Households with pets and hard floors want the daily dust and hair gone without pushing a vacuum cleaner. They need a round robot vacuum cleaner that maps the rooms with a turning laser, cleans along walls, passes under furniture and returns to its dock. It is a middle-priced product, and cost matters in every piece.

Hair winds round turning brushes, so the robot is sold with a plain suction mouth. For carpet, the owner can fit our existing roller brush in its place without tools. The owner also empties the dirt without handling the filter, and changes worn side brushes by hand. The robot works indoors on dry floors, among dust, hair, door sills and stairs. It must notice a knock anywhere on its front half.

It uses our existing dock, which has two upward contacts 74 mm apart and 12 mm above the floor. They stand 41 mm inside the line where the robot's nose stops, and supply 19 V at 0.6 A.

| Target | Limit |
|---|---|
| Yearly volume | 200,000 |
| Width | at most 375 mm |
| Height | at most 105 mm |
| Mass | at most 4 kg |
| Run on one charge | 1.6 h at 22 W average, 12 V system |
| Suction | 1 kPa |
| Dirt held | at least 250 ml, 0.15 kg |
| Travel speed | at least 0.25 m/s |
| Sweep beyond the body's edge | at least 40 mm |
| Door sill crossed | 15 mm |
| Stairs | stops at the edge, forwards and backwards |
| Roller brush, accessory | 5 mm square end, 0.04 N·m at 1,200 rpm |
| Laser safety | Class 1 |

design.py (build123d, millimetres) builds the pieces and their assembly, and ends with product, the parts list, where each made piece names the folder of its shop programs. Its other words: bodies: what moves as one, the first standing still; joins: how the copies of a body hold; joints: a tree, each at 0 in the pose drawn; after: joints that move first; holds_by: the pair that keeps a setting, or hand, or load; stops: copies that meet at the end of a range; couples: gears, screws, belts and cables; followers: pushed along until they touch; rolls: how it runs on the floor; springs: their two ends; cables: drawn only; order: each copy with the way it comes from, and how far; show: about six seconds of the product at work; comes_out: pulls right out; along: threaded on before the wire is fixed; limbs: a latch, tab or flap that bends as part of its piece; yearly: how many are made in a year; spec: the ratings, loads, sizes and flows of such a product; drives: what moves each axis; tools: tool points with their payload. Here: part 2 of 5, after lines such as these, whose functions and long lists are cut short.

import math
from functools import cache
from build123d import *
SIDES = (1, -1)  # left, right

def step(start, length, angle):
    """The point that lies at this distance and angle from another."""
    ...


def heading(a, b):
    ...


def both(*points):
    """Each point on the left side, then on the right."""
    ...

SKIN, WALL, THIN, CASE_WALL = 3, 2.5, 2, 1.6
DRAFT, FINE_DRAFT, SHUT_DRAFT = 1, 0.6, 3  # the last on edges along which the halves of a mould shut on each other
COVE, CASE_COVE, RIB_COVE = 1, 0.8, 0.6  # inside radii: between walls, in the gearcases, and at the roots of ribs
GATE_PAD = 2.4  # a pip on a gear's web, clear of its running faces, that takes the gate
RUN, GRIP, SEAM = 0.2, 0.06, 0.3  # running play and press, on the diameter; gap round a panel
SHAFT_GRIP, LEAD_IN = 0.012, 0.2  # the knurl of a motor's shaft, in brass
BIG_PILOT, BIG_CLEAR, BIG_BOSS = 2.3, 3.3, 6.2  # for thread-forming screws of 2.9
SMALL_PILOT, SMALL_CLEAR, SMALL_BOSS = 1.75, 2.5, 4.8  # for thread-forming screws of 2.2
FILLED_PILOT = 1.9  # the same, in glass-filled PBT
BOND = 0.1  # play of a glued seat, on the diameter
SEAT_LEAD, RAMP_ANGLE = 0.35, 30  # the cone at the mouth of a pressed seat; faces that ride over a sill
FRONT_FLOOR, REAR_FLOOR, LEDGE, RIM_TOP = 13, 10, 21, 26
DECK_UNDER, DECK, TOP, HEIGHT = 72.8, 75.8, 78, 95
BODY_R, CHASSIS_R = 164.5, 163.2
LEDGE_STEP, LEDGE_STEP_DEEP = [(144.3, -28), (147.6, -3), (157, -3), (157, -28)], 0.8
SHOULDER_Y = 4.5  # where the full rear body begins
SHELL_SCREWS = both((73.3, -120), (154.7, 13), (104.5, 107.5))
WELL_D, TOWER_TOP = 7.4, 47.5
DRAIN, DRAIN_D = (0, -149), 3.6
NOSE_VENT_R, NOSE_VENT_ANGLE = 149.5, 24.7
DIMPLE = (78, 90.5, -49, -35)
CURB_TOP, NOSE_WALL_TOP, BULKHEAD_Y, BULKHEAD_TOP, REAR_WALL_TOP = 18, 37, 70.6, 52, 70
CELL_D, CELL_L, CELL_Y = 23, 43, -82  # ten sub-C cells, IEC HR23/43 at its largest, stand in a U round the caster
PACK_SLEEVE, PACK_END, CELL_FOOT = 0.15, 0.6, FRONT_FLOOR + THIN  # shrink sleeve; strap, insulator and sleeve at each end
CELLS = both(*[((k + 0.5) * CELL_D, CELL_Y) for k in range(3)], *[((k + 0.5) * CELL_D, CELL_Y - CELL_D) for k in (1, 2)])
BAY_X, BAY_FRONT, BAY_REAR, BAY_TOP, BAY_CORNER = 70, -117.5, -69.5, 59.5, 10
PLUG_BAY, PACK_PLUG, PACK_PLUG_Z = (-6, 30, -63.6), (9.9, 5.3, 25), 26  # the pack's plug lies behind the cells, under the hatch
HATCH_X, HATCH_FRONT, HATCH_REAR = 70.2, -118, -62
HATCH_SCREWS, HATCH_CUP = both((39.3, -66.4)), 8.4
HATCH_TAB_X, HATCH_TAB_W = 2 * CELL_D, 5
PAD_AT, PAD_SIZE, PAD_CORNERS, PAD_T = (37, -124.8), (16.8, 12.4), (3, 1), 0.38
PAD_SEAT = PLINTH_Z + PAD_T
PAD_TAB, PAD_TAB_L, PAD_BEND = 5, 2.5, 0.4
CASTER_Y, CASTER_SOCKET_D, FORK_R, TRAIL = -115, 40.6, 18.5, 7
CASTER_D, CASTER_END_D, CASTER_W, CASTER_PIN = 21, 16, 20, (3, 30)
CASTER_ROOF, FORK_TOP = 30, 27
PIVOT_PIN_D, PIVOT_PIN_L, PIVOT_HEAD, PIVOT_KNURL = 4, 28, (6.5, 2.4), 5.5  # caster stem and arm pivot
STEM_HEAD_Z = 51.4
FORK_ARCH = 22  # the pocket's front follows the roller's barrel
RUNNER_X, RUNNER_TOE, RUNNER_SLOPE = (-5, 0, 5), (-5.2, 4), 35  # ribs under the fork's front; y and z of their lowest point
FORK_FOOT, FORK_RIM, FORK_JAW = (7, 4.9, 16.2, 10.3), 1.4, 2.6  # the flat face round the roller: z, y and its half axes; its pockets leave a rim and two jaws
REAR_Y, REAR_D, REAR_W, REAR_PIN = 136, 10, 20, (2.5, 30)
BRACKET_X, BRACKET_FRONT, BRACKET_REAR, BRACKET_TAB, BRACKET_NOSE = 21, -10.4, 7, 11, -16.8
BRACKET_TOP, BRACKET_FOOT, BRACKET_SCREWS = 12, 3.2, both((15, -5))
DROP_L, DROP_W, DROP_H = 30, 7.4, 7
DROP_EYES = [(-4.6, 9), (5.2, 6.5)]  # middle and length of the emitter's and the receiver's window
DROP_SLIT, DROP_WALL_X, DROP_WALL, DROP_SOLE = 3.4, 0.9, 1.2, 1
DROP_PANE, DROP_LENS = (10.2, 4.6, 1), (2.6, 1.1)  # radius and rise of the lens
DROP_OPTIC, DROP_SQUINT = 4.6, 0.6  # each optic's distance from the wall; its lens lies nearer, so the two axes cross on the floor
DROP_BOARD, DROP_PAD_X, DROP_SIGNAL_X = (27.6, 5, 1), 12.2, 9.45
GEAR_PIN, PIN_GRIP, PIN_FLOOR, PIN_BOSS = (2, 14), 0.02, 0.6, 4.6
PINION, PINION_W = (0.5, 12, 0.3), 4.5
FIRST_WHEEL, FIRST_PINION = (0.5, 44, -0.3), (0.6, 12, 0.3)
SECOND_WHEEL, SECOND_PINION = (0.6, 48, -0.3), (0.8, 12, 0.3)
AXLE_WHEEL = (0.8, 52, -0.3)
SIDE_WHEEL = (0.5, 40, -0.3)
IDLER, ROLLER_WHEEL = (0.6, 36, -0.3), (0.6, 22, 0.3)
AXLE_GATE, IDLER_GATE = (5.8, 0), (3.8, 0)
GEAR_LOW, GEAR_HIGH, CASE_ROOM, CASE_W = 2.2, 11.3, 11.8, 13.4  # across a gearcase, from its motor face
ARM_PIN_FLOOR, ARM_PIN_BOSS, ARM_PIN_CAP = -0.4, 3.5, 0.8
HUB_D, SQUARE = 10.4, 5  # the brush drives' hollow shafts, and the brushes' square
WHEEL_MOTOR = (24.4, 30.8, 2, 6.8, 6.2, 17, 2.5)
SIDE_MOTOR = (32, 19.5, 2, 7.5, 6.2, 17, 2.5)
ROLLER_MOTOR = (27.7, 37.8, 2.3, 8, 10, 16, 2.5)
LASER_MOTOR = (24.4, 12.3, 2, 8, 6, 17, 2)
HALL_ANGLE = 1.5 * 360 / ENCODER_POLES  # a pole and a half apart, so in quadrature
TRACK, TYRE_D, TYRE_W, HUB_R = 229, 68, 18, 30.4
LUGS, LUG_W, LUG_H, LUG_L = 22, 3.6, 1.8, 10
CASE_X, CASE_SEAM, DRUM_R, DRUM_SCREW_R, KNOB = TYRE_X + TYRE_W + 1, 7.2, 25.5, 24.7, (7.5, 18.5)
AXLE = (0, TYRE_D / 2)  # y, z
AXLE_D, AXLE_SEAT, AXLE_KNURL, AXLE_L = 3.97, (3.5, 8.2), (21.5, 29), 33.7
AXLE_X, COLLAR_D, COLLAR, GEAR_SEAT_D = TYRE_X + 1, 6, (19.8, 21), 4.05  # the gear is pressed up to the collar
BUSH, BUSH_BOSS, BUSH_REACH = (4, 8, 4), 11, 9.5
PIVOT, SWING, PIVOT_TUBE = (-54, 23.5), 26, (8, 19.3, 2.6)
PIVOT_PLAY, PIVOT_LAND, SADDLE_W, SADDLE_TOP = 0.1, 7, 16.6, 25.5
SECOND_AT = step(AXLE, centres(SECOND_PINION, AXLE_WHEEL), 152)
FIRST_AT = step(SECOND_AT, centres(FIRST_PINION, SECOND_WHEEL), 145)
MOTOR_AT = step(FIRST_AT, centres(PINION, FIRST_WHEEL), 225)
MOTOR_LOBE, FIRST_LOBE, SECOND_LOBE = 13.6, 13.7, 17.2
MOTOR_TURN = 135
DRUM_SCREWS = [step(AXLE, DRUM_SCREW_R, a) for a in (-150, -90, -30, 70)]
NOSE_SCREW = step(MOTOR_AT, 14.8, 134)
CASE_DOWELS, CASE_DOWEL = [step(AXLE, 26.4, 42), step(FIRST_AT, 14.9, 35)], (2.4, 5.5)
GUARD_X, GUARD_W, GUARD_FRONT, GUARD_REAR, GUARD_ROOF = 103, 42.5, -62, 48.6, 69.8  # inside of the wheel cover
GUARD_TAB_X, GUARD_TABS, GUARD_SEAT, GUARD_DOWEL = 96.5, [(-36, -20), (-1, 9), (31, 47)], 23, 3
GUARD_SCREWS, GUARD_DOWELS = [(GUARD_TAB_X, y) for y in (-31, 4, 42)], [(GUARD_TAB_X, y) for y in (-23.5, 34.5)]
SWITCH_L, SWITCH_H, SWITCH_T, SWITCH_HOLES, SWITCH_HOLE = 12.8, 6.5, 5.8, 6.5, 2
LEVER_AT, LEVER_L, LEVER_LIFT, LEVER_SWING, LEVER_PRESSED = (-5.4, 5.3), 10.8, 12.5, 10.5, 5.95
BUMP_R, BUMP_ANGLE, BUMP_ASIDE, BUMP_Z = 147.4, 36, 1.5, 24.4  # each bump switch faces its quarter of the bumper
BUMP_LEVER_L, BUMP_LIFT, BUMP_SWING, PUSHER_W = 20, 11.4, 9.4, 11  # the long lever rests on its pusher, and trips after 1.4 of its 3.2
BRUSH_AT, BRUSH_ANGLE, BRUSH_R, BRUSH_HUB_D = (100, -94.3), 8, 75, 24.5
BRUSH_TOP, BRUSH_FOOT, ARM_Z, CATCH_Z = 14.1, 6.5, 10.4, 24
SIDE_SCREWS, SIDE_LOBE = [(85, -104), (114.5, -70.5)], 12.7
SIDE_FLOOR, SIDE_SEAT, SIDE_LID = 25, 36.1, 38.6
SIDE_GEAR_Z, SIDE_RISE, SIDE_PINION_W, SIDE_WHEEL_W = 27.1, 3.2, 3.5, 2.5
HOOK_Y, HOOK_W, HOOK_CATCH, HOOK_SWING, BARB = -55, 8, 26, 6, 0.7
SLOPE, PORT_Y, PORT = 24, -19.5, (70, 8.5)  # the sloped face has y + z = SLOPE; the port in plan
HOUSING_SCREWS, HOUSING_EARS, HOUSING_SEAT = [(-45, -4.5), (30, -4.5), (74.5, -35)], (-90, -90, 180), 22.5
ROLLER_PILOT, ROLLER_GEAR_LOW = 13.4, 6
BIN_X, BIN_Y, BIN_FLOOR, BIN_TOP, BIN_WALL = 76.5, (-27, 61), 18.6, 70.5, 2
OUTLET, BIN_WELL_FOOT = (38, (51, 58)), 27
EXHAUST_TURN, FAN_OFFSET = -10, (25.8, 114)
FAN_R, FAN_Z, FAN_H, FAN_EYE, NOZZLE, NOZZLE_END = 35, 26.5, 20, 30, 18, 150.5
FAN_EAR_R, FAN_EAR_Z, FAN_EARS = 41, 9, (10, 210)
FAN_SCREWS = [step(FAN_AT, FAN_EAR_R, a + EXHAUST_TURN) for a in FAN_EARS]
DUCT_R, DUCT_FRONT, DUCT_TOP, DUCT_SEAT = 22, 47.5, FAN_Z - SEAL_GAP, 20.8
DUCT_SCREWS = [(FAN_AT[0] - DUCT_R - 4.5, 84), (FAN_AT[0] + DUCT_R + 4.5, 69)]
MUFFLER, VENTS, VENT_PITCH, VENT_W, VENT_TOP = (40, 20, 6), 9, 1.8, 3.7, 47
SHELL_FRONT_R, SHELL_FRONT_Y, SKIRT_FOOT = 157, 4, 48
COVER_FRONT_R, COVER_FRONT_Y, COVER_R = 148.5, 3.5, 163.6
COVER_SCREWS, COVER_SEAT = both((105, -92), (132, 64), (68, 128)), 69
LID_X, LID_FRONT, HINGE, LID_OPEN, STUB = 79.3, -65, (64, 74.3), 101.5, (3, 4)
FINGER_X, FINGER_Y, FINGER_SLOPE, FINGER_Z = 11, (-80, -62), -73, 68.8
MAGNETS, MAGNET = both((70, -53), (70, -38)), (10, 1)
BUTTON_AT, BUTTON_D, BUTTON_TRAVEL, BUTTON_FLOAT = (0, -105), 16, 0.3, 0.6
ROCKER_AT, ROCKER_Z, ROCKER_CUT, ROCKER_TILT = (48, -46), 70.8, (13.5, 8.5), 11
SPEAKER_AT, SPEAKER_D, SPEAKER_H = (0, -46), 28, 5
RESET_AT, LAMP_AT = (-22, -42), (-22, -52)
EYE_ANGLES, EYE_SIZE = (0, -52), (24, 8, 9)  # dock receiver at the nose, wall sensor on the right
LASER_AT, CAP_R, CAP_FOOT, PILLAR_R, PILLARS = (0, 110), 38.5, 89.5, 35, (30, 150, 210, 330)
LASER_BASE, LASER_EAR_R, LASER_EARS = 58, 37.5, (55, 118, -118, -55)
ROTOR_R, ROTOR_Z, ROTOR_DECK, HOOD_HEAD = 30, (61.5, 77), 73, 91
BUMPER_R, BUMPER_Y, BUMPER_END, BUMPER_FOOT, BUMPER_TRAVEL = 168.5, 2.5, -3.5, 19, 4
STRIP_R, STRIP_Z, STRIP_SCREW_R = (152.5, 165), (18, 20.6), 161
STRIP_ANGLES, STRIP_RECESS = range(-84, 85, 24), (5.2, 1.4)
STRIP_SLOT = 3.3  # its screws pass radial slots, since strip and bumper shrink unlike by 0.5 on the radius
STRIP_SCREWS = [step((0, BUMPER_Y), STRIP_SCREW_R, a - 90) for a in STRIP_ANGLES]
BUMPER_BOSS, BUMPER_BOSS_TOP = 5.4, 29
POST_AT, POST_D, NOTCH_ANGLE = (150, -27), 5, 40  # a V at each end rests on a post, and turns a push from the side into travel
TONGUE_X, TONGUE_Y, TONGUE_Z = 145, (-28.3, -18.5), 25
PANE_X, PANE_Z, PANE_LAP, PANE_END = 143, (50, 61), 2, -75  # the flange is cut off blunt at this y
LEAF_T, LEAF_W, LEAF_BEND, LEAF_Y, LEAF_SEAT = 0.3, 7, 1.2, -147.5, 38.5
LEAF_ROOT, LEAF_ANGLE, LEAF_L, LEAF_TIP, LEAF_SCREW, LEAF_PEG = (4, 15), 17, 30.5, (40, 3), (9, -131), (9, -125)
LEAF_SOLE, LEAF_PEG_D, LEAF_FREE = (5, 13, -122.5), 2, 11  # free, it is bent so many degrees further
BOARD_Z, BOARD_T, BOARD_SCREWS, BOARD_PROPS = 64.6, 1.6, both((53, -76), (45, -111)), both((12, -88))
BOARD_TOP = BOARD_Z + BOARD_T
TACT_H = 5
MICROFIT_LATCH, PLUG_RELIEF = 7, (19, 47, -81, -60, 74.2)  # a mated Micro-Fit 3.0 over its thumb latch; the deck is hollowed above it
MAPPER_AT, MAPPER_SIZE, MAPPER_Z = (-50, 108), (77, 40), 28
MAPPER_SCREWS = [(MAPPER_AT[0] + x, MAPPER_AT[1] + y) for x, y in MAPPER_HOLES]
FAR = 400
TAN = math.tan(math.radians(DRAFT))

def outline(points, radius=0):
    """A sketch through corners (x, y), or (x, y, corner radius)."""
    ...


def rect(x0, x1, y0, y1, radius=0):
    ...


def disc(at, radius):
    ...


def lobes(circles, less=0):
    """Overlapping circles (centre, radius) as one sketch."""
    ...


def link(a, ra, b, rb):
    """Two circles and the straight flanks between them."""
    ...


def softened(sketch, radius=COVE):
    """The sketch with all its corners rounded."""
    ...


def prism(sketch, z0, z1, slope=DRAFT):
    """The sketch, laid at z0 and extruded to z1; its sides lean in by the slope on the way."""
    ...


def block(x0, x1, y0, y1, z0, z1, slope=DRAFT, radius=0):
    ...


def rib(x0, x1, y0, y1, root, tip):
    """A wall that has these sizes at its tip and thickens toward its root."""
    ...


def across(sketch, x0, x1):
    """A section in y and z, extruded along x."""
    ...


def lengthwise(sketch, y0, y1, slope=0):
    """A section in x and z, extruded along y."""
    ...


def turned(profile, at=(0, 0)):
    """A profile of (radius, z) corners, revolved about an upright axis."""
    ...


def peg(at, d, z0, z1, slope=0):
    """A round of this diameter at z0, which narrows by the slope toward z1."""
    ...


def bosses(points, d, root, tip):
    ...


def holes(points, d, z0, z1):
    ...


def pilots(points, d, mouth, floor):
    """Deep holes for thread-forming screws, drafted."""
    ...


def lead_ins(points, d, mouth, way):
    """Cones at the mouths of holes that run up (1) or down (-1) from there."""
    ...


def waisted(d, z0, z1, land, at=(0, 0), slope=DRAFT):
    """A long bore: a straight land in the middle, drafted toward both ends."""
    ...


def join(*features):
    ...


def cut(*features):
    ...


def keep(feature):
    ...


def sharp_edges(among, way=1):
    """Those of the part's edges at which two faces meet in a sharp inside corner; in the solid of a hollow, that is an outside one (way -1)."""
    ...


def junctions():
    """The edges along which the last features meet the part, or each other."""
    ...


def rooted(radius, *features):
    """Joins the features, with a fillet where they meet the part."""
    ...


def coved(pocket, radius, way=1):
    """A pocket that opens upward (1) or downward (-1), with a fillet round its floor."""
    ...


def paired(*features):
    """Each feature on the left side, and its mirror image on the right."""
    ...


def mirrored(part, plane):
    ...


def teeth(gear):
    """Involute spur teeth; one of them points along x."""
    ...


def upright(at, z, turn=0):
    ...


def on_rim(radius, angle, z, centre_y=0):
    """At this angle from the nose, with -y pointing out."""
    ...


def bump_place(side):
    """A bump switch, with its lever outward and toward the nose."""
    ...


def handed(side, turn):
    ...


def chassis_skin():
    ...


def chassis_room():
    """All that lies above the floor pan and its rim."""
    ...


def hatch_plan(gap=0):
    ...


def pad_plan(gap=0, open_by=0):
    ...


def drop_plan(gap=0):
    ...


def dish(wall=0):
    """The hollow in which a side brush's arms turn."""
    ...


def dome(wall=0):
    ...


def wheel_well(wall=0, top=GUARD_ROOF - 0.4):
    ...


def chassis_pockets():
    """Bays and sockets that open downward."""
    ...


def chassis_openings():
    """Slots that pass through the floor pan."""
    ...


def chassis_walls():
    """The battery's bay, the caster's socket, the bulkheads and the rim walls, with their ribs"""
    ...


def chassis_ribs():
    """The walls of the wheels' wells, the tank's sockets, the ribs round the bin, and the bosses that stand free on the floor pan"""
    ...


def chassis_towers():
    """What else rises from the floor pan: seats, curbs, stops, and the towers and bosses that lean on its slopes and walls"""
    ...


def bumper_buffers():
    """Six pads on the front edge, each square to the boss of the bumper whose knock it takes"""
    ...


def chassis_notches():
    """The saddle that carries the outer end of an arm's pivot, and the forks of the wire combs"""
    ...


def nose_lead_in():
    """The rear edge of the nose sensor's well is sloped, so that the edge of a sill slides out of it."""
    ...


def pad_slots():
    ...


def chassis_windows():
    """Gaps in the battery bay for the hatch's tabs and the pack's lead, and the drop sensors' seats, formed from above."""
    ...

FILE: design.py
@cache
def make_chassis():
    r = (GUARD_DOWEL - BOND) / 2
    with BuildPart() as room:
        join(chassis_room())
        cut(prism(hatch_plan(2 * THIN), REAR_FLOOR, FRONT_FLOOR + 2 * THIN, 0))
        cut(*chassis_walls())
        within_rim = lambda edge: math.hypot(edge.center().X, edge.center().Y) < BODY_R - 2 * SKIN  # outside it stands the upper shell's skirt
        fillet(sharp_edges(junctions(), -1).filter_by(within_rim).filter_by_position(Axis.Z, 0, BULKHEAD_TOP - 1), COVE)
        cut(*chassis_ribs())
        fillet(sharp_edges(junctions(), -1), RIB_COVE)
        cut(*chassis_towers())
    with BuildPart() as nose_vent:
        join(block(-8.5, 8.5, -2.5, 0.3, LEDGE - 1, LEDGE + 4, 0), *[block(x - 1.2, x + 1.2, 0, 2.2, LEDGE - 1, LEDGE + 4, 0) for x in (-7.3, 0, 7.3)])
    with BuildPart() as chassis:
        join(chassis_skin())
        cut(room.part)
        cut(*paired(dish()))
        join(*paired(dome()), *bumper_buffers())
        cut(*chassis_pockets(), *paired(wheel_well()))
        cut(*chassis_openings(), *paired(dome(WALL)))
        cut(*chassis_windows(), *paired(*chassis_notches()))
        cut(nose_lead_in(), *paired(prism(Pos(PAD_AT) * pad_plan(BOND, 2), PAD_SEAT, REAR_FLOOR, 0), prism(outline(LEDGE_STEP), LEDGE + LEDGE_STEP_DEEP, LEDGE - 1, 0)))
        x0, x1, y0, y1 = DIMPLE
        cut(across(disc(((y0 + y1) / 2, FRONT_FLOOR - 24), 25), x0, x1))
        cut(
            *paired(*pad_slots(), peg(BRUSH_AT, HUB_D + 0.8, REAR_FLOOR, LEDGE), on_rim(NOSE_VENT_R, NOSE_VENT_ANGLE, 0) * nose_vent.part),
            peg(DRAIN, DRAIN_D, LEDGE - 1, LEDGE + 4), waisted(PIVOT_PIN_D + RUN, CASTER_ROOF, STEM_HEAD_Z, 10, (0, CASTER_Y)),
            *holes(SHELL_SCREWS, BIG_CLEAR, TOWER_TOP - 3, TOWER_TOP + 1),
            *holes([(x, REAR_Y + y) for x, y in BRACKET_SCREWS], SMALL_CLEAR, REAR_FLOOR, 16),
            *pilots(HATCH_SCREWS, SMALL_PILOT, FRONT_FLOOR + 3.5, FRONT_FLOOR + 14),
            *holes(both(*GUARD_SCREWS), BIG_PILOT, GUARD_SEAT - 8, GUARD_SEAT + 1), *pilots(both(*SIDE_SCREWS), BIG_PILOT, SIDE_SEAT, SIDE_SEAT - 10),
            *holes(HOUSING_SCREWS, BIG_PILOT, HOUSING_SEAT - 8, HOUSING_SEAT + 1), *holes(DUCT_SCREWS, BIG_PILOT, DUCT_SEAT - 8.5, DUCT_SEAT + 1),
            *pilots(FAN_SCREWS, BIG_PILOT, FAN_Z + FAN_EAR_Z, FAN_Z + FAN_EAR_Z - 10), *holes(MAPPER_SCREWS, SMALL_PILOT, MAPPER_Z - 7, MAPPER_Z + 1),
            *pilots(BOARD_SCREWS, SMALL_PILOT, BOARD_Z, BAY_TOP - 0.5), *holes(both(LEAF_SCREW), SMALL_PILOT, LEAF_SEAT - 7, LEAF_SEAT + 1),
        )
        join(*paired(*[bump_place(1) * pin for pin in holes(both((SWITCH_HOLES / 2, 0)), SWITCH_HOLE - BOND, 0, SWITCH_T - 0.5)]), *holes(both(LEAF_PEG), LEAF_PEG_D, LEAF_SEAT, LEAF_SEAT + 1.5))
        join(*[turned([(0, GUARD_SEAT), (r, GUARD_SEAT), (r, GUARD_SEAT + WALL), (r - 0.5, GUARD_SEAT + 4), (0, GUARD_SEAT + 4)], p) for p in both(*GUARD_DOWELS)])
    return chassis.part


def hatch_tabs(z0, z1):
    return paired(block(HATCH_TAB_X - HATCH_TAB_W / 2, HATCH_TAB_X + HATCH_TAB_W / 2, HATCH_FRONT - 3, HATCH_FRONT + CASE_WALL, z0, z1, 0))


def make_battery_hatch():
    inside = FRONT_FLOOR + THIN
    with BuildPart() as hatch:
        join(prism(hatch_plan() - disc((0, CASTER_Y), CASTER_SOCKET_D / 2), FRONT_FLOOR, inside, 0))
        join(*holes(HATCH_SCREWS, HATCH_CUP, inside, FRONT_FLOOR + 3.5), *hatch_tabs(inside + 0.1, inside + 1.7))
        join(*paired(block(HATCH_TAB_X - HATCH_TAB_W / 2, HATCH_TAB_X + HATCH_TAB_W / 2, HATCH_FRONT, HATCH_FRONT + CASE_WALL, inside, inside + 1, 0)))
        cut(*holes(HATCH_SCREWS, 6, FRONT_FLOOR, inside), *holes(HATCH_SCREWS, SMALL_CLEAR, FRONT_FLOOR, inside + 2), *paired(dish()))
    return hatch.part


def make_pack_plug():
    """A latched wire-to-wire pair; the upper half stays in the bay"""
    wide, deep, long = PACK_PLUG
    with BuildPart() as pair:
        join(block(-wide / 2, wide / 2, -deep, 0, 0, long, 0), block(-1.5, 1.5, -deep - 2.5, -deep, 2, long / 2 + 2, 0))
    return pair.part


def make_battery():
    with BuildPart() as pack:
        with BuildSketch():
            add(lobes([(p, CELL_D / 2 + PACK_SLEEVE) for p in CELLS]))
            add(rect(-2.5 * CELL_D, 2.5 * CELL_D, CELL_Y - 7, CELL_Y + 7))
            for side in SIDES:  # the shrink sleeve
                add(rect(side * (1.5 * CELL_D - 7), side * (2.5 * CELL_D + 7), CELL_Y - CELL_D, CELL_Y))
                add(rect(side * 1.5 * CELL_D, side * 2.5 * CELL_D, CELL_Y - CELL_D - 7, CELL_Y))
        extrude(amount=CELL_L + 2 * PACK_END)
    return pack.part


def strip_section(start, way, moves, thickness):
    """A bent strip seen on edge. It runs from start with the metal on its left; moves are lengths, or (angle, inside radius)."""
    with BuildSketch() as section:
        at = start
        for move in moves:
            with BuildLine():
                if isinstance(move, tuple):
                    angle, radius = move
                    reach = radius + thickness if angle > 0 else -radius
                    centre, bend = step(at, reach, way + 90), (0, angle / 2, angle)
                    near, far = ([step(centre, r, way - 90 + a) for a in bend] for r in (reach, reach - thickness))
                    ThreePointArc(*near)
                    ThreePointArc(*far)
                    Line(near[0], far[0])
                    Line(near[2], far[2])
                    at, way = near[2], way + angle
                else:
                    end = step(at, move, way)
                    Polyline(at, end, step(end, thickness, way + 90), step(at, thickness, way + 90), close=True)
                    at = end
            make_face()
    return section.sketch


def charging_pad(tab):
    with BuildPart() as pad:
        join(prism(pad_plan(), 0, PAD_T, 0))
        join(*paired(lengthwise(strip_section((PAD_SIZE[0] / 2, 0), 0, [(90, PAD_BEND), *tab], PAD_T), -PAD_TAB / 2, PAD_TAB / 2)))
    return pad.part


def make_charging_pad():
    """Its two tabs are folded over inside the chassis."""
    return charging_pad([THIN - 2 * PAD_BEND, (90, PAD_BEND), PAD_TAB_L])


def make_drop_holder():
    """Opaque, with a chamber for each eye; the wall between them runs from the floor face up to the board."""
    (length, width, thick), half = DROP_BOARD, (DROP_PANE[1] + BOND) / 2
    with BuildPart() as holder:
        join(prism(drop_plan(), 0, DROP_H - 1.5, -FINE_DRAFT), prism(drop_plan(1) & rect(-FAR, FAR, -FAR, DROP_W / 2), DROP_H - 1.5, DROP_H, 0))
        cut(block(-(length + BOND) / 2, (length + BOND) / 2, -(width + BOND) / 2, (width + BOND) / 2, DROP_H - thick, DROP_H, 0, 1))
        cut(*[block(DROP_WALL_X + s * DROP_WALL / 2, s * (length / 2 - 1), -half, half, DROP_SOLE, DROP_H - thick, -FINE_DRAFT, 0.8) for s in SIDES])
        cut(*[block(x - long / 2, x + long / 2, -DROP_SLIT / 2, DROP_SLIT / 2, 0, DROP_SOLE, 0, 0.6) for x, long in DROP_EYES])
    return holder.part


def make_drop_window():
    """A pane with a lens, for one eye; x counts from the middle of the holder's wall"""
    (long, wide, thick), (radius, rise), near = DROP_PANE, DROP_LENS, (DROP_WALL + BOND) / 2
    with BuildPart() as window:
        with Locations((DROP_OPTIC - DROP_SQUINT, 0, thick + rise - radius)):
            Sphere(radius, rotation=(0, 90, 0))
        split(bisect_by=Plane.XY.offset(thick))
        join(block(near, near + long, -wide / 2, wide / 2, 0, thick, 0, 1))
    return window.part


def make_drop_board():
    length, width, thick = DROP_BOARD
    with BuildPart() as board:
        with BuildSketch():
            RectangleRounded(length, width, 1)
        extrude(amount=thick)
    return board.part


# Caster and rear roller

def fork_body(wall=0):
    """A dome that leans back to the roller."""
    with BuildPart() as body:
        for z, y, half_x, half_y in ((FORK_FOOT[0] + wall, *FORK_FOOT[1:]), (9.5 + wall * 0.7, 2.4, 17.4, 14.6), (13 + wall * 0.4, 0.6, 18, 17.3), (18, 0, FORK_R - 0.2, FORK_R - 0.2)):
            with BuildSketch(Plane.XY.offset(z)):
                with Locations((0, y)):
                    Ellipse(half_y - wall, half_x - wall, rotation=90)
        loft()
        join(peg((0, 0), 2 * (FORK_R - 0.2 - wall), 18, FORK_TOP + wall, -DRAFT))
    return body.part


def fork_pocket(wall=0):
    x, top = CASTER_W / 2 + 0.4 + wall, CASTER_D + 1 + wall
    arch = disc((0, TRAIL - CASTER_D / 2 - 0.8 + FORK_ARCH), FORK_ARCH + wall)
    return coved(prism(softened(rect(-x, x, -FAR, 25) & arch, 1.5 * COVE + wall), top, 0, -FINE_DRAFT), COVE + wall, -1)


def pin_slot(pin, y, z):
    """Open downward; the pin clicks in behind its narrower mouth."""
    d, length = pin
    with BuildPart() as slot:
        join(across(disc((y, z), d / 2 - GRIP / 2) + rect(y - d / 2 + 0.15, y + d / 2 - 0.15, 0, z), -length, length))
        keep(block(-length / 2 - RUN, length / 2 + RUN, y - d, y + d, z + d, 0, -DRAFT))
    return slot.part


def fork_runners():
    """Three ribs ahead of the roller: a sill's edge slides down them and meets the roller low."""
    half, foot = CASE_WALL / 2, RUNNER_TOE[1]
    with BuildPart() as runners:
        join(*[rib(x - half, x + half, -FORK_R, 1, 18, foot - 1) for x in RUNNER_X])
        keep(across(outline([(0, foot), (0, FORK_TOP), step(RUNNER_TOE, 20, 180 - RUNNER_SLOPE), RUNNER_TOE]), -FORK_R, FORK_R))
        keep(peg((0, 0), 2 * (FORK_R - 0.6), 17, 0, FINE_DRAFT))
    return runners.part


def make_caster_fork():
    z, y, half_x, half_y = FORK_FOOT
    with BuildSketch() as pockets:
        with Locations((0, y)):
            Ellipse(half_x - FORK_RIM, half_y - FORK_RIM)
        add(rect(-FAR, FAR, TRAIL - FORK_JAW, TRAIL + FORK_JAW) + rect(-CASTER_W / 2, CASTER_W / 2, -FAR, FAR), mode=Mode.SUBTRACT)
    with BuildPart() as hollow:
        join(fork_body(THIN))
        cut(fork_pocket(THIN), block(-FORK_R, FORK_R, TRAIL - 3.5, 25, CASTER_D / 2 + 3.5, 0, -DRAFT))
    with BuildPart() as fork:
        join(fork_body(), fork_runners())
        cut(hollow.part)
        rooted(COVE, peg((0, 0), 2 * PIVOT_PIN_D, CASTER_ROOF - 0.05, CASTER_D + 2, -2 * DRAFT))
        cut(fork_pocket(), pin_slot(CASTER_PIN, TRAIL, CASTER_D / 2), peg((0, 0), PIVOT_PIN_D - GRIP, STEM_HEAD_Z - PIVOT_PIN_L - 0.3, CASTER_ROOF))
        cut(prism(pockets.sketch, z, z + 1, 0))
    return fork.part


def make_caster_roller():
    """A barrel, cored from both ends."""
    half = CASTER_W / 2
    with BuildPart() as roller:
        with BuildSketch(Plane.XZ):
            with BuildLine():
                Polyline((CASTER_END_D / 2, half), (0, half), (0, -half), (CASTER_END_D / 2, -half))
                ThreePointArc((CASTER_END_D / 2, -half), (CASTER_D / 2, 0), (CASTER_END_D / 2, half))
            make_face()
        revolve(axis=Axis.Z)
        cut(waisted(CASTER_PIN[0] + RUN, -half, half, 6), *[turned([(3.2, s * (half + 1)), (3.4, s), (6.6, s), (6.8, s * (half + 1))]) for s in SIDES])
    return roller.part


def make_pivot_pin():
    """The head bears at z = 0; the tip is knurled."""
    r, (head, high) = PIVOT_PIN_D / 2, PIVOT_HEAD
    with BuildPart() as pin:
        join(turned([(0, high), (head / 2, high, 0.4), (head / 2, 0), (r, 0), (r, 0.6 - PIVOT_PIN_L), (r - 0.35, -PIVOT_PIN_L), (0, -PIVOT_PIN_L)]))
    return pin.part


def bracket_pocket():
    return block(-REAR_W / 2 - 0.4, REAR_W / 2 + 0.4, -7.2, REAR_D / 2 + 0.4, BRACKET_TOP, 0, -FINE_DRAFT)


def make_rear_bracket():
    slope = lambda lift: across(outline([(BRACKET_NOSE - 2, REAR_FLOOR + 0.6 + lift), (-2.2, BRACKET_FOOT + lift), (-2.2, 0), (BRACKET_NOSE - 2, 0)]), -30, 30)
    with BuildPart() as hollow:
        join(block(-BRACKET_TAB + CASE_WALL, BRACKET_TAB - CASE_WALL, BRACKET_NOSE + 2.5, -8.8, BRACKET_TOP, 5))
        join(*paired(block(12, 17.5, -1.5, 3.6, BRACKET_TOP, REAR_D / 2 + 3)))
        cut(slope(THIN))
    with BuildPart() as bracket:
        join(block(-BRACKET_X, BRACKET_X, BRACKET_FRONT, BRACKET_REAR, BRACKET_TOP, BRACKET_FOOT, 17, 4))
        join(block(-BRACKET_TAB, BRACKET_TAB, BRACKET_NOSE, -4, BRACKET_TOP, BRACKET_FOOT, DRAFT, 1))
        join(block(-REAR_W / 2 - 2, REAR_W / 2 + 2, 0, BRACKET_REAR, BRACKET_TOP, BRACKET_FOOT))
        cut(slope(0), bracket_pocket(), hollow.part)
        cut(pin_slot(REAR_PIN, 0, REAR_D / 2), *holes(BRACKET_SCREWS, SMALL_PILOT, BRACKET_TOP - 5.5, BRACKET_TOP))
    return bracket.part


def make_rear_roller():
    half, r = REAR_W / 2, REAR_D / 2
    with BuildPart() as roller:
        join(turned([(0, half), (r - 0.2, half, 0.6), (r, 0), (r - 0.2, -half, 0.6), (0, -half)]))
        cut(waisted(REAR_PIN[0] + RUN, -half, half, 6))
    return roller.part


# Upper shell, cover, lid and button

def shell_plan(wall=0):
    return disc((0, SHELL_FRONT_Y), SHELL_FRONT_R - wall) + (disc((0, 0), BODY_R - wall) & rect(-FAR, FAR, SHOULDER_Y + wall, FAR))


def bin_well(wall=0):
    x = LID_X + 0.4 + wall
    with BuildPart() as well:
        join(prism(outline([(-x, BIN_Y[0] - 0.7 - wall, 5 + wall), (x, BIN_Y[0] - 0.7 - wall, 5 + wall), (x, HINGE[0] + 4.2 + wall), (-x, HINGE[0] + 4.2 + wall)]), DECK, BIN_WELL_FOOT))
        fillet(sharp_edges(well.edges().filter_by_position(Axis.Z, BIN_WELL_FOOT + 1, DECK - 1), -1), COVE + wall)
    return well.part


def shoulder_box(wall=0):
    """A pocket against the skirt, in which the middle screw's boss stands."""
    x, y = SHELL_SCREWS[2]
    return block(x - 4.1 - wall, BODY_R - SKIN - 0.7 + wall / 2, SHOULDER_Y + SKIN + 0.3 - wall / 2, y + 4.1 + wall, TOWER_TOP + THIN - wall, DECK - wall / 2, -FINE_DRAFT, 0 if wall else COVE)


def finger_plan(wall=0):
    return rect(-FINGER_X - wall, FINGER_X + wall, FINGER_Y[0] - wall, FINGER_Y[1] + wall, 5 + wall)


def finger_scoop(wall=0):
    """A fingertip goes in here, under the lid's front edge."""
    (front, rear), floor = FINGER_Y, FINGER_Z - wall
    with BuildPart() as scoop:
        join(prism(finger_plan(wall), DECK, floor))
        keep(across(outline([(front - 1.4 * wall - 1, DECK), (FINGER_SLOPE - 0.4 * wall, floor, 3 + wall), (rear + 5, floor), (rear + 5, DECK)]), -FAR, FAR))
    return scoop.part


def rocker_recess(wall=0):
    x, y = ROCKER_AT
    return block(x - 12 - wall, x + 12 + wall, y - 8 - wall, y + 8 + wall, DECK, ROCKER_Z - wall, DRAFT, 2 + wall)


@cache
def shell_recesses():
    """What opens upward."""
    y, z = HINGE
    saddle = disc(HINGE, STUB[0] / 2 + RUN / 2) + rect(y - STUB[0] / 2 - RUN / 2, y + STUB[0] / 2 + RUN / 2, z, DECK)
    return [
        bin_well(), coved(rocker_recess(), COVE), finger_scoop(), *holes(MAGNETS, MAGNET[0] + BOND, DECK - MAGNET[1] - BOND, DECK),
        *paired(across(saddle, LID_X - 2, LID_X + STUB[1] + RUN)),
        *[peg(p, SMALL_BOSS + 0.6, DECK, COVER_SEAT, DRAFT) for p in COVER_SCREWS],
        *[peg(p, 4.4, DECK, TOWER_TOP + 8, FINE_DRAFT) for p in SHELL_SCREWS[:2] + SHELL_SCREWS[4:]], *paired(shoulder_box()),
    ]


@cache
def shell_notches():
    """What is cut from the skirt's lower edge: the bumper's room, the infrared eyes' seats and the exhaust slots."""
    wide, high = EYE_SIZE[0] / 2, SKIRT_FOOT + EYE_SIZE[2]
    return [
        block(-FAR, FAR, -FAR, SHOULDER_Y - 0.5, RIM_TOP - 1, SKIRT_FOOT, SHUT_DRAFT),
        *[on_rim(SHELL_FRONT_R, a, 0, SHELL_FRONT_Y) * block(-wide + GRIP / 2, wide - GRIP / 2, -4, 5, high, SKIRT_FOOT - 1, -SHUT_DRAFT) for a in EYE_ANGLES],
        *[on_rim(BODY_R, 180 + EXHAUST_TURN + (k - VENTS // 2) * VENT_PITCH, 0) * block(-VENT_W / 2, VENT_W / 2, -2, 5.5, RIM_TOP - 1, VENT_TOP, SHUT_DRAFT) for k in range(VENTS)],
    ]


def laser_points(radius, angles):
    return [step(LASER_AT, radius, a) for a in angles]


def housing_room():
    """The bin's well is cut away along the brush housing's sloped face."""
    return across(outline([(SLOPE + 3 - 57, 57), (SLOPE + 3, 0), (-60, 0), (-60, 57)]), -FAR, FAR)


@cache
def make_upper_shell():
    with BuildPart() as well:
        join(bin_well(THIN))
        cut(housing_room())
    with BuildPart() as shell:
        join(prism(shell_plan(), RIM_TOP, DECK))
        fillet(sharp_edges(shell.edges()), SKIN / 2)
        cut(prism(shell_plan(SKIN), RIM_TOP, DECK_UNDER))
        join(*paired(shoulder_box(THIN)))
        fillet(sharp_edges(shell.edges().filter_by_position(Axis.Z, TOWER_TOP + 1, DECK)), SKIN / 2)
        cut(*shell_notches(), coved(block(*PLUG_RELIEF[:4], DECK_UNDER - 1, PLUG_RELIEF[4], DRAFT, 2), COVE, -1))
        rooted(COVE, well.part, rocker_recess(BIN_WALL), *bosses(SHELL_SCREWS[:2] + SHELL_SCREWS[4:], 7, DECK - 1, TOWER_TOP), *bosses(COVER_SCREWS, SMALL_BOSS + 4, DECK - 1, COVER_SEAT - THIN))
        rooted(RIB_COVE, *bosses(laser_points(LASER_EAR_R, LASER_EARS), BIG_BOSS, DECK - 1, LASER_BASE + THIN), *[rib(x - 0.8, x + 0.8, 72, 135, DECK - 1, DECK_UNDER - 5) for x in (-80, 80)])
        join(
            finger_scoop(CASE_WALL), *paired(rib(LID_X + 1, LID_X + STUB[1] + THIN, HINGE[0] - 3.5, HINGE[0] + 3.5, DECK - 1, HINGE[1] - 3.5)),
            peg(SPEAKER_AT, SPEAKER_D + 3, DECK_UNDER + 0.5, DECK_UNDER - 2.5),
            *paired(*[rib(GUARD_X, GUARD_X + 12, y - 0.8, y + 0.8, DECK - 1, GUARD_ROOF + THIN + 0.2) for y in (-55, 35)]),  # back up the roofs of the wheel covers, which stop the arms
        )
        cut(*shell_recesses())
        join(*bosses(SHELL_SCREWS[2:4], 5.8, TOWER_TOP + 1, TOWER_TOP + 8))
        (x, y), (long, wide) = ROCKER_AT, ROCKER_CUT
        cut(
            peg(LASER_AT, 2 * ROTOR_R + 3, DECK_UNDER - 1, DECK), peg(BUTTON_AT, BUTTON_D + 4, DECK_UNDER - 1, DECK),
            peg(SPEAKER_AT, SPEAKER_D + RUN, DECK_UNDER - 3, DECK_UNDER), peg(RESET_AT, 4, DECK_UNDER, DECK), peg(LAMP_AT, 3.05, DECK_UNDER, DECK),
            peg(SPEAKER_AT, SPEAKER_D - 4, DECK_UNDER, DECK),
            block(x - long / 2, x + long / 2, y - wide / 2, y + wide / 2, ROCKER_Z - 3, ROCKER_Z + 1, 0),
            *pilots(SHELL_SCREWS, BIG_PILOT, TOWER_TOP, TOWER_TOP + 8.5), *holes(COVER_SCREWS, SMALL_CLEAR, COVER_SEAT - 3, COVER_SEAT + 1),
            *pilots(laser_points(LASER_EAR_R, LASER_EARS), BIG_PILOT, LASER_BASE + THIN, DECK_UNDER - 3),
            *holes(laser_points(PILLAR_R, PILLARS), SMALL_CLEAR, DECK_UNDER - 1, DECK),
        )
    return shell.part


def make_top_cover():
    x, edge = LID_X + 0.4, HINGE[0] + TOP - HINGE[1] + 1.2
    with BuildPart() as cover:
        with BuildSketch(Plane.XY.offset(DECK)):
            add(disc((0, COVER_FRONT_Y), COVER_FRONT_R))
            add(disc((0, 0), COVER_R) & rect(-FAR, FAR, SHOULDER_Y + 0.9, FAR))
        extrude(amount=TOP - DECK)
        chamfer(cover.faces().sort_by(Axis.Z)[-1].edges(), 0.5)
        cut(
            prism(outline([(-x, LID_FRONT - 0.4, 12.4), (x, LID_FRONT - 0.4, 12.4), (x, edge), (-x, edge)]), DECK, TOP, 0),
            peg(LASER_AT, 2 * ROTOR_R + 3, DECK, TOP), peg(BUTTON_AT, BUTTON_D + SEAM, DECK, TOP),
            *holes(laser_points(PILLAR_R, PILLARS), SMALL_BOSS + SEAM, DECK, TOP),
        )
        cut(prism(finger_plan(), DECK, TOP, -30))
        join(*bosses(COVER_SCREWS, SMALL_BOSS, DECK, COVER_SEAT))
        cut(*holes(COVER_SCREWS, SMALL_PILOT, COVER_SEAT, DECK))
    return cover.part


def lid_plan():
    return outline([(-LID_X, LID_FRONT, 12), (LID_X, LID_FRONT, 12), (LID_X, HINGE[0]), (-LID_X, HINGE[0])])


def make_lid():
    (y, z), (d, long) = HINGE, STUB
    with BuildPart() as lid:
        join(prism(lid_plan(), DECK, TOP, 0))
        join(across((disc(HINGE, TOP - z) - disc(HINGE, DECK - z)) & rect(y, FAR, z, FAR), -LID_X, LID_X))  # rolled rear edge
        join(*paired(across(disc(HINGE, d / 2), LID_X - 3, LID_X + long), across(rect(y - d / 2, y + d / 2, z, DECK), LID_X - 3, LID_X)))
        join(*[block(x - 0.7, x + 0.7, -20, 56, DECK, BIN_TOP + BIN_WALL + RUN, 0) for x in (-55, 55)])  # hold the bin on its seals
        cut(*holes(MAGNETS, MAGNET[0] + BOND, DECK, DECK + MAGNET[1] + BOND))
        cut(*holes([SPEAKER_AT, *[step(SPEAKER_AT, 3.5 * k, a) for k in (1, 2, 3) for a in range(0, 360, 60 // k)]], 1.6, DECK, TOP))  # for the speaker
    return lid.part


def make_magnet():
    with BuildPart() as magnet:
        join(peg((0, 0), MAGNET[0], 0, MAGNET[1]))
    return magnet.part

def make_button():
    """It stands on the switch; its flange floats under the cover, which takes up the tolerances."""
    r, foot, flange = BUTTON_D / 2, BOARD_TOP + TACT_H, DECK - BUTTON_FLOAT
    with BuildPart() as button:
        join(turned([(0, foot), (1.5, foot), (1.6, TOP - 1.6), (r - 1.4, TOP - 1.6), (r - 1.4, flange - 1.2), (r + 1.6, flange - 1.2), (r + 1.6, flange), (r, flange), (r, TOP, 0.6), (0, TOP)]))
    return button.part


# Bumper

def bumper_arc(profile, end=BUMPER_END):
    with BuildPart() as arc:
        join(turned(profile, (0, BUMPER_Y)))
        keep(block(-FAR, FAR, -FAR, end, 0, 99, 0))
    return arc.part


def bumper_radius(z):
    return BUMPER_R - (z - BUMPER_FOOT) * TAN


def pane_opening(gap=0):
    return lengthwise(rect(-PANE_X + gap, PANE_X - gap, PANE_Z[0] + gap, PANE_Z[1] - gap, 4 - gap), -175, -68, -FINE_DRAFT)


def bumper_tongue():
    """The leaves press its V on the chassis's post; its rear edge meets the end stop"""
    (x, y), (front, rear), angle = POST_AT, TONGUE_Y, math.radians(NOTCH_ANGLE)
    apex = y + (POST_D / 2 + (BUMPER_BOSS_TOP - TONGUE_Z) * math.tan(math.radians(FINE_DRAFT))) / math.sin(angle)
    half, boss = (apex - front) * math.tan(angle), STRIP_SCREWS[-1]
    plan = outline([(TONGUE_X, front), (x - half, front), (x, apex, 1), (x + half, front), (BUMPER_R, front), (BUMPER_R, boss[1]), boss, (boss[0] - 3, rear), (TONGUE_X, rear)])
    return prism(plan, TONGUE_Z, BUMPER_BOSS_TOP, -FINE_DRAFT)


def bumper_pusher():
    """A wide face, on which the tip of the switch's lever slides"""
    x, y = step(LEVER_AT, BUMP_LEVER_L, BUMP_LIFT)
    return bump_place(1) * block(x - PUSHER_W / 2, x + PUSHER_W / 2, y + 0.2, y + 14, TONGUE_Z - BUMP_Z, BUMPER_BOSS_TOP - BUMP_Z, -FINE_DRAFT)


@cache
def make_bumper():
    top, lip = bumper_radius(TOP), STRIP_R[0]
    with BuildPart() as inside:  # bosses for the strip
        for at in STRIP_SCREWS:
            join(prism(link(at, BUMPER_BOSS / 2, step(at, 6, heading((0, BUMPER_Y), at)), 1.2), STRIP_Z[1], BUMPER_BOSS_TOP, -FINE_DRAFT))
        join(*paired(bumper_tongue(), bumper_pusher()))
        keep(peg((0, BUMPER_Y), 2 * (BUMPER_R - 1.2), 0, TOP))
    with BuildPart() as bumper:
        join(bumper_arc([(BUMPER_R - SKIN, BUMPER_FOOT), (BUMPER_R, BUMPER_FOOT), (top, TOP, 5), (lip, TOP), (lip, DECK + 0.8), (top - SKIN, DECK - 0.7, 2)]))
        join(inside.part)
        cut(pane_opening(), *holes(STRIP_SCREWS, SMALL_PILOT, STRIP_Z[1], BUMPER_BOSS_TOP - 1.5))
    return bumper.part


def make_bumper_window():
    low, high = PANE_Z[0] - PANE_LAP - 1.2, PANE_Z[1] + PANE_LAP + 1.2
    shell = lambda out, back: bumper_arc([(bumper_radius(low) - back, low), (bumper_radius(low) - out, low), (bumper_radius(high) - out, high), (bumper_radius(high) - back, high)], PANE_END)
    with BuildPart() as flange:
        join(shell(SKIN + 0.05, SKIN + 1.25))
        keep(lengthwise(rect(-PANE_X - PANE_LAP, PANE_X + PANE_LAP, low + 1, high - 1, 3), -175, -64))
    with BuildPart() as window:
        join(shell(0, SKIN + 0.5))
        keep(pane_opening(0.1))
        join(flange.part)
    return window.part


def make_bumper_strip():
    """Its front edge is ramped from the bumper's foot down, so that a sill lifts the floating bumper and doesn't trip it"""
    (inner, outer), (low, high), centre = STRIP_R, STRIP_Z, (0, BUMPER_Y)
    heel = (outer - (BUMPER_FOOT - low) / math.tan(math.radians(RAMP_ANGLE)), low)
    with BuildPart() as strip:
        with BuildSketch(Plane.XY.offset(low)):
            add(disc(centre, outer))
            for at in STRIP_SCREWS:
                add(disc(step(at, 1.2, heading(centre, at)), 3.1))
            add(disc(centre, inner), mode=Mode.SUBTRACT)
            for side in SIDES:  # scallops clear the side brushes and the drop sensors
                for angle, deep in ((-44, 4), (-23, 2.8)):
                    add(disc(step(centre, inner + deep - 45, handed(side, angle)), 45), mode=Mode.SUBTRACT)
            add(outline([(-170, -0.5), (-155, -5.5, 4), (-148, -13), (148, -13), (155, -5.5, 4), (170, -0.5), (170, -FAR), (-170, -FAR)]), mode=Mode.INTERSECT)
        extrude(amount=high - low)
        cut(turned([heel, (BUMPER_R, low), step(heel, SKIN, RAMP_ANGLE)], centre))
        cut(*holes(STRIP_SCREWS, STRIP_RECESS[0], low, low + STRIP_RECESS[1]))
        with BuildSketch(Plane.XY.offset(low)):
            with Locations(*[on_rim(STRIP_SCREW_R, a, 0, BUMPER_Y) for a in STRIP_ANGLES]):
                SlotOverall(STRIP_SLOT, SMALL_CLEAR, rotation=90)
        extrude(amount=high - low, mode=Mode.SUBTRACT)
    return strip.part


def make_left_bumper_leaf():
    """An upright blade on a screwed foot"""
    (x0, x1), foot = LEAF_ROOT, LEAF_SEAT + LEAF_T + LEAF_BEND
    blade = strip_section((x0, LEAF_Y), 0, [x1 - x0, (-LEAF_ANGLE, LEAF_BEND), LEAF_L, (LEAF_TIP[0], LEAF_BEND), LEAF_TIP[1]], LEAF_T)
    sole = strip_section((LEAF_Y, foot), -90, [(90, LEAF_BEND), LEAF_SOLE[2] - LEAF_Y - LEAF_T - LEAF_BEND], LEAF_T)
    with BuildPart() as leaf:
        join(prism(blade, foot, foot + LEAF_W, 0), across(sole, *LEAF_SOLE[:2]))
        cut(peg(LEAF_SCREW, SMALL_CLEAR, LEAF_SEAT, foot), peg(LEAF_PEG, LEAF_PEG_D + 0.1, LEAF_SEAT, foot))
    return leaf.part


def make_right_bumper_leaf():
    return mirrored(make_left_bumper_leaf(), Plane.YZ)


# Motors, gears and small standard parts

def motor_can(motor):
    """The front face lies on z = 0 and the shaft points up."""
    d, long, shaft, _, boss, pitch, thread = motor
    with BuildPart() as can:
        join(turned([(0, -long - 1.2), (3, -long - 1.2), (3, -long), (d / 2 - 0.5, -long), (d / 2 - 0.5, 2.5 - long), (d / 2, 2.5 - long), (d / 2, 0, 0.9), (boss / 2, 0), (boss / 2, 1.2), (0, 1.2)]))
        join(*[block(s * d / 3 - 0.2, s * d / 3 + 0.2, -1.2, 1.2, -long, -long - 2.5, 0) for s in SIDES])  # terminals
        cut(peg((0, 0), shaft + 0.04, 2, -long - 2), *holes(both((pitch / 2, 0)), thread, 0, -3.5))
    return can.part


def motor_shaft(motor, tail=0):
    _, long, d, out = motor[:4]
    with BuildPart() as shaft:
        join(peg((0, 0), d, out, -long - tail), peg((0, 0), d + SHAFT_GRIP, out, out - 5))  # the tip is knurled
        chamfer(shaft.edges().group_by(Axis.Z)[-1], 0.2)
    return shaft.part


def make_wheel_motor():
    return motor_can(WHEEL_MOTOR)


def make_wheel_motor_shaft():
    """The encoder's magnet leaves the tail free, which is backed up while the pinion is pressed on."""
    with BuildPart() as rotor:
        join(motor_shaft(WHEEL_MOTOR, 7.4), peg((0, 0), 11, -WHEEL_MOTOR[1] - 4.5, -WHEEL_MOTOR[1] - 7))
    return rotor.part


def make_wheel_encoder():
    z = -WHEEL_MOTOR[1] - 2.5
    with BuildPart() as board:
        join(peg((0, 0), WHEEL_MOTOR[0] - 0.6, z, z - 1.2))
        join(block(-4.5, 4.5, -10.4, -6.4, z - 1.2, z - 4.6, 0), *[upright((0, 0), 0, a) * block(6, 7.6, -2, 2, z - 1.2, z - 4.2, 0) for a in (90 - HALL_ANGLE / 2, 90 + HALL_ANGLE / 2)])  # socket and two Hall sensors
        cut(peg((0, 0), 4, z, z - 2))
    return board.part


def make_side_motor():
    return motor_can(SIDE_MOTOR)


def make_side_motor_shaft():
    return motor_shaft(SIDE_MOTOR)


def make_roller_motor():
    return motor_can(ROLLER_MOTOR)


def make_roller_motor_shaft():
    return motor_shaft(ROLLER_MOTOR)


def make_laser_motor():
    return motor_can(LASER_MOTOR)


def make_laser_motor_shaft():
    return motor_shaft(LASER_MOTOR)


def screw(d, length, head, high, point):
    """A pan head with a cross recess; the head bears at z = 0."""
    with BuildPart() as part:
        join(turned([(0, high), (head / 2, high, high * 0.55), (head / 2, 0), (d / 2, 0), (d / 2, point - length), (d / 2 - point / 2, -length), (0, -length)]))
        cut(*[upright((0, 0), 0, a) * block(-head * 0.27, head * 0.27, -d / 9, d / 9, high, high * 0.35, 0) for a in (0, 90)])
    return part.part


def tapping_screw(d, length):
    return screw(d, length, 1.9 * d, 0.83 * d, 0.8 * d)


def machine_screw(d, length):
    return screw(d, length, 2 * d, 0.82 * d, 0.3)


def dowel(d, length):
    with BuildPart() as pin:
        join(peg((0, 0), d, 0, length))
        chamfer(pin.edges().filter_by(GeomType.CIRCLE), 0.2)
    return pin.part


def ring(bore, outside, length):
    with BuildPart() as part:
        with BuildSketch():
            Circle(outside / 2)
            Circle(bore / 2, mode=Mode.SUBTRACT)
        extrude(amount=length)
    return part.part


def make_bush():
    with BuildPart() as bush:
        add(ring(*BUSH))
        chamfer(bush.edges().filter_by(GeomType.CIRCLE), 0.3)
    return bush.part


def shaft_bore(shaft, z0, z1):
    """Reamed for a press fit, with a lead-in at z1."""
    r = shaft / 2
    return turned([(0, z0), (r, z0), (r, z1 - LEAD_IN), (r + LEAD_IN, z1), (0, z1)])


def pinion(shaft):
    with BuildPart() as gear:
        join(prism(teeth(PINION), 0, PINION_W, 0))
        cut(shaft_bore(shaft, 0, PINION_W))
    return gear.part


def make_pinion():
    return pinion(WHEEL_MOTOR[2])


def make_roller_pinion():
    return pinion(ROLLER_MOTOR[2])


def spur_cluster(*stages):
    """Gears (gear, from, to) in one piece, which runs on a steel pin."""
    with BuildPart() as cluster:
        for gear, z0, z1 in stages:
            extrude(Pos(0, 0, z0) * teeth(gear), z1 - z0, dir=(0, 0, 1))
        cut(peg((0, 0), GEAR_PIN[0] + RUN, -1, CASE_W))
    return cluster.part


def web_cores(inner, outer, z0, z1):
    """Rings cored from both faces, which leave a web in the middle."""
    middle = (z0 + z1) / 2
    return [turned([(inner, z), (outer, z), (outer - 0.1, web), (inner + 0.1, web)]) for z, web in ((z0, middle - 0.9), (z1, middle + 0.9))]


def make_first_gear():
    return spur_cluster((FIRST_WHEEL, 0, 2.6), (FIRST_PINION, 2.6, GEAR_HIGH - GEAR_LOW))


def make_second_gear():
    return spur_cluster((SECOND_PINION, 0, GEAR_HIGH - GEAR_LOW - 3), (SECOND_WHEEL, GEAR_HIGH - GEAR_LOW - 3, GEAR_HIGH - GEAR_LOW))


def make_axle_gear():
    bore, seat = GEAR_SEAT_D - 0.08, AXLE_X + COLLAR[1] - CASE_X
    with BuildPart() as gear:
        join(prism(teeth(AXLE_WHEEL), GEAR_LOW + 0.2, CASE_SEAM + 0.5, 0))
        cut(*web_cores(3.5, 17.5, GEAR_LOW + 0.2, CASE_SEAM + 0.5), peg((0, 0), 9, 0, seat))
        join(*bosses([(0, 0)], 8, CASE_SEAM - 2, seat), *bosses([(0, 0)], 8, CASE_SEAM - 2, CASE_ROOM - RUN), *bosses([AXLE_GATE], GATE_PAD, CASE_SEAM - 2, GEAR_LOW + 0.2))
        cut(peg((0, 0), bore, 0, CASE_W), *lead_ins([(0, 0)], bore, seat, 1))
    return gear.part


def make_side_gear():
    return spur_cluster((PINION, 0, SIDE_PINION_W), (SIDE_WHEEL, SIDE_PINION_W, SIDE_PINION_W + SIDE_WHEEL_W))


def make_nylon_side_gear():
    """The same shape from a mould of its own, since nylon and acetal shrink unlike"""
    return make_side_gear()


def square(z0, z1, long=0):
    half = (SQUARE + RUN) / 2
    return block(-half - long, half + long, -half, half, z0, z1, -FINE_DRAFT)


def make_side_output_gear():
    """Its hollow shaft takes the brush's square, whose barbs catch on a ledge whichever way round it goes in."""
    top = SIDE_GEAR_Z + SIDE_RISE - RUN
    with BuildPart() as gear:
        join(prism(teeth(SIDE_WHEEL), SIDE_GEAR_Z, top, 0), peg((0, 0), HUB_D, SIDE_GEAR_Z, BRUSH_TOP, FINE_DRAFT))
        cut(square(CATCH_Z, BRUSH_TOP - 1), *[Rot(0, 0, a) * square(CATCH_Z, top + 1, BARB) for a in (0, 90)])
    return gear.part


def make_idler_gear():
    with BuildPart() as gear:
        join(spur_cluster((IDLER, ROLLER_GEAR_LOW, GEAR_HIGH)))
        cut(*web_cores(3, 8, ROLLER_GEAR_LOW, GEAR_HIGH))
        join(*bosses([IDLER_GATE], GATE_PAD, ROLLER_GEAR_LOW + THIN, ROLLER_GEAR_LOW))
    return gear.part


def make_roller_gear():
    """Its square socket drives the roller brush when that takes the inlet's place."""
    with BuildPart() as gear:
        join(prism(teeth(ROLLER_WHEEL), ROLLER_GEAR_LOW, GEAR_HIGH, 0), peg((0, 0), HUB_D, ROLLER_GEAR_LOW, -4, FINE_DRAFT), peg((0, 0), 3.4, GEAR_HIGH, CASE_W + 0.4))
        cut(square(GEAR_HIGH - THIN, -5))
    return gear.part


def make_switch_case():
    """Lever microswitch; it lies on z = 0 with its lever at +y."""
    with BuildPart() as case:
        join(block(-SWITCH_L / 2, SWITCH_L / 2, -1.5, SWITCH_H - 1.5, 0, SWITCH_T, 0))
        join(*[block(x - 0.25, x + 0.25, -5, -1.5, SWITCH_T / 2 - 0.6, SWITCH_T / 2 + 0.6, 0) for x in (-5.08, 0, 5.08)])  # terminals
        cut(*holes(both((SWITCH_HOLES / 2, 0)), SWITCH_HOLE, 0, SWITCH_T), peg(LEVER_AT, 1.3, 1.2, SWITCH_T - 1.2), block(-2.8, -0.2, 2.2, SWITCH_H, 2, SWITCH_T - 2, 0))
    return case.part


def make_switch_lever(length=LEVER_L, lift=LEVER_LIFT):
    with BuildPart() as lever:
        with Locations(upright(LEVER_AT, SWITCH_T / 2, lift)):
            Cylinder(0.6, 3.2)
            with Locations((length / 2, 0)):
                Box(length, 0.3, 3.2)
        with Locations((-1.5, 5.05, SWITCH_T / 2)):
            Cylinder(0.8, 2.1, rotation=(90, 0, 0))  # plunger
    return lever.part


# Drive wheel

def wheel_rim():
    return peg((0, 0), 2 * HUB_R, TYRE_W, 0, FINE_DRAFT)


def make_wheel_hub():
    boss = BUSH_REACH - RUN
    with BuildPart() as hub:
        join(wheel_rim())
        cut(coved(peg((0, 0), 2 * (HUB_R - WALL), TYRE_W, WALL, FINE_DRAFT), WALL / 2))
        rooted(COVE, *bosses([(0, 0)], 8.4, 1, boss))
        rooted(RIB_COVE, *[upright((0, 0), 0, a) * rib(3, HUB_R - 1.5, -0.7, 0.7, 1, boss - 1) for a in range(0, 360, 45)])
        cut(peg((0, 0), AXLE_SEAT[0] - 0.08, 0, TYRE_W), *lead_ins([(0, 0)], AXLE_SEAT[0] - 0.08, boss, -1))
    return hub.part


def make_tyre():
    r, middle = TYRE_D / 2, TYRE_W / 2
    with BuildPart() as row:
        with BuildSketch():
            with PolarLocations(0, LUGS):
                add(outline([(r - LUG_H - 1, -LUG_W / 2 - 0.4), (r, -LUG_W / 2 + 0.2, 0.6), (r, LUG_W / 2 - 0.2, 0.6), (r - LUG_H - 1, LUG_W / 2 + 0.4)]))
        extrude(amount=LUG_L)
    with BuildPart() as tyre:
        join(turned([(0, 0), (r - LUG_H - 0.1, 0), (r - LUG_H, middle), (r - LUG_H - 0.1, TYRE_W), (0, TYRE_W)]))
        join(row.part, upright((0, 0), TYRE_W - LUG_L, 180 / LUGS) * row.part)
        cut(wheel_rim())
    return tyre.part


def make_axle():
    """Knurled under the wheel and under the gear; the collar passes the force that presses the wheel on to the gear and the cover"""
    r, (seat, long) = AXLE_D / 2, AXLE_SEAT
    with BuildPart() as axle:
        join(turned([(0, 0), (seat / 2 - 0.25, 0), (seat / 2, 0.45), (seat / 2, long), (r, long + 0.5), (r, AXLE_L - 0.45), (r - 0.25, AXLE_L), (0, AXLE_L)]))
        join(peg((0, 0), COLLAR_D, *COLLAR), peg((0, 0), GEAR_SEAT_D, COLLAR[1], AXLE_KNURL[1]))
    return axle.part


# Suspension arm: x and y are the robot's y and z; z runs out from the motor's face

ARM_LOBES = [(AXLE, DRUM_R), (SECOND_AT, SECOND_LOBE), (FIRST_AT, FIRST_LOBE), (MOTOR_AT, MOTOR_LOBE)]


def motor_screws(motor, at, turn):
    return [step(at, side * motor[5] / 2, turn) for side in SIDES]


def motor_seat(motor, at, turn, z0, z1):
    return [peg(at, motor[4] + 0.1, z0, z1), *holes(motor_screws(motor, at, turn), motor[6] + 0.3, z0, z1)]


def arm_webs(radius):
    """From the pivot to the motor's lobe and the second gear's: they take the spring's pull and the wheel's side force."""
    return [link(PIVOT, radius, MOTOR_AT, 9), link(PIVOT, radius - 0.1, SECOND_AT, 8)]


@cache
def make_left_gearcase():
    (tube, inward, out), pins, pin, bush = PIVOT_TUBE, [FIRST_AT, SECOND_AT], GEAR_PIN[0] - PIN_GRIP, BUSH[1] - GRIP
    posts = [*DRUM_SCREWS, NOSE_SCREW, *CASE_DOWELS]
    with BuildPart() as case:
        join(prism(lobes(ARM_LOBES), CASE_SEAM, 0, FINE_DRAFT), *[prism(web, out, 0, 0) for web in arm_webs(tube / 2 - 0.3)])
        join(*[peg(p, SMALL_BOSS + 0.2, CASE_SEAM, 0, FINE_DRAFT) for p in posts])
        cut(coved(prism(softened(lobes(ARM_LOBES, CASE_WALL) - lobes([(p, SMALL_BOSS / 2 + 0.1) for p in posts])), CASE_SEAM, CASE_WALL, FINE_DRAFT), CASE_COVE))
        fillet(sharp_edges(case.edges().filter_by_position(Axis.Z, out - 0.01, out + 0.01)), CASE_COVE)
        rooted(CASE_COVE, *bosses([AXLE], BUSH_BOSS, 1, -BUSH_REACH))
        rooted(CASE_COVE, peg(PIVOT, tube, out, -inward, FINE_DRAFT))
        join(*holes(pins, PIN_BOSS, CASE_WALL, GEAR_LOW - 0.1), *holes(pins, ARM_PIN_BOSS, 0, ARM_PIN_FLOOR - ARM_PIN_CAP))
        cut(
            waisted(PIVOT_PIN_D + PIVOT_PLAY, -inward, out, PIVOT_LAND, PIVOT, FINE_DRAFT), peg(AXLE, AXLE_D + 1, CASE_WALL, -BUSH_REACH, -FINE_DRAFT), peg(AXLE, bush, -BUSH_REACH, BUSH[2] - BUSH_REACH),
            *holes(pins, pin, ARM_PIN_FLOOR, GEAR_LOW), *holes([*DRUM_SCREWS, NOSE_SCREW], FILLED_PILOT, 0, CASE_SEAM), *holes(CASE_DOWELS, CASE_DOWEL[0] + BOND, 0, CASE_SEAM),
            *motor_seat(WHEEL_MOTOR, MOTOR_AT, MOTOR_TURN, 0, CASE_WALL),
        )
        cut(*lead_ins([AXLE], bush, -BUSH_REACH, 1), *lead_ins(pins, pin, GEAR_LOW - 0.1, -1), *lead_ins(CASE_DOWELS, CASE_DOWEL[0] + BOND, CASE_SEAM, -1))
    return case.part


def make_right_gearcase():
    return mirrored(make_left_gearcase(), Plane.XY)
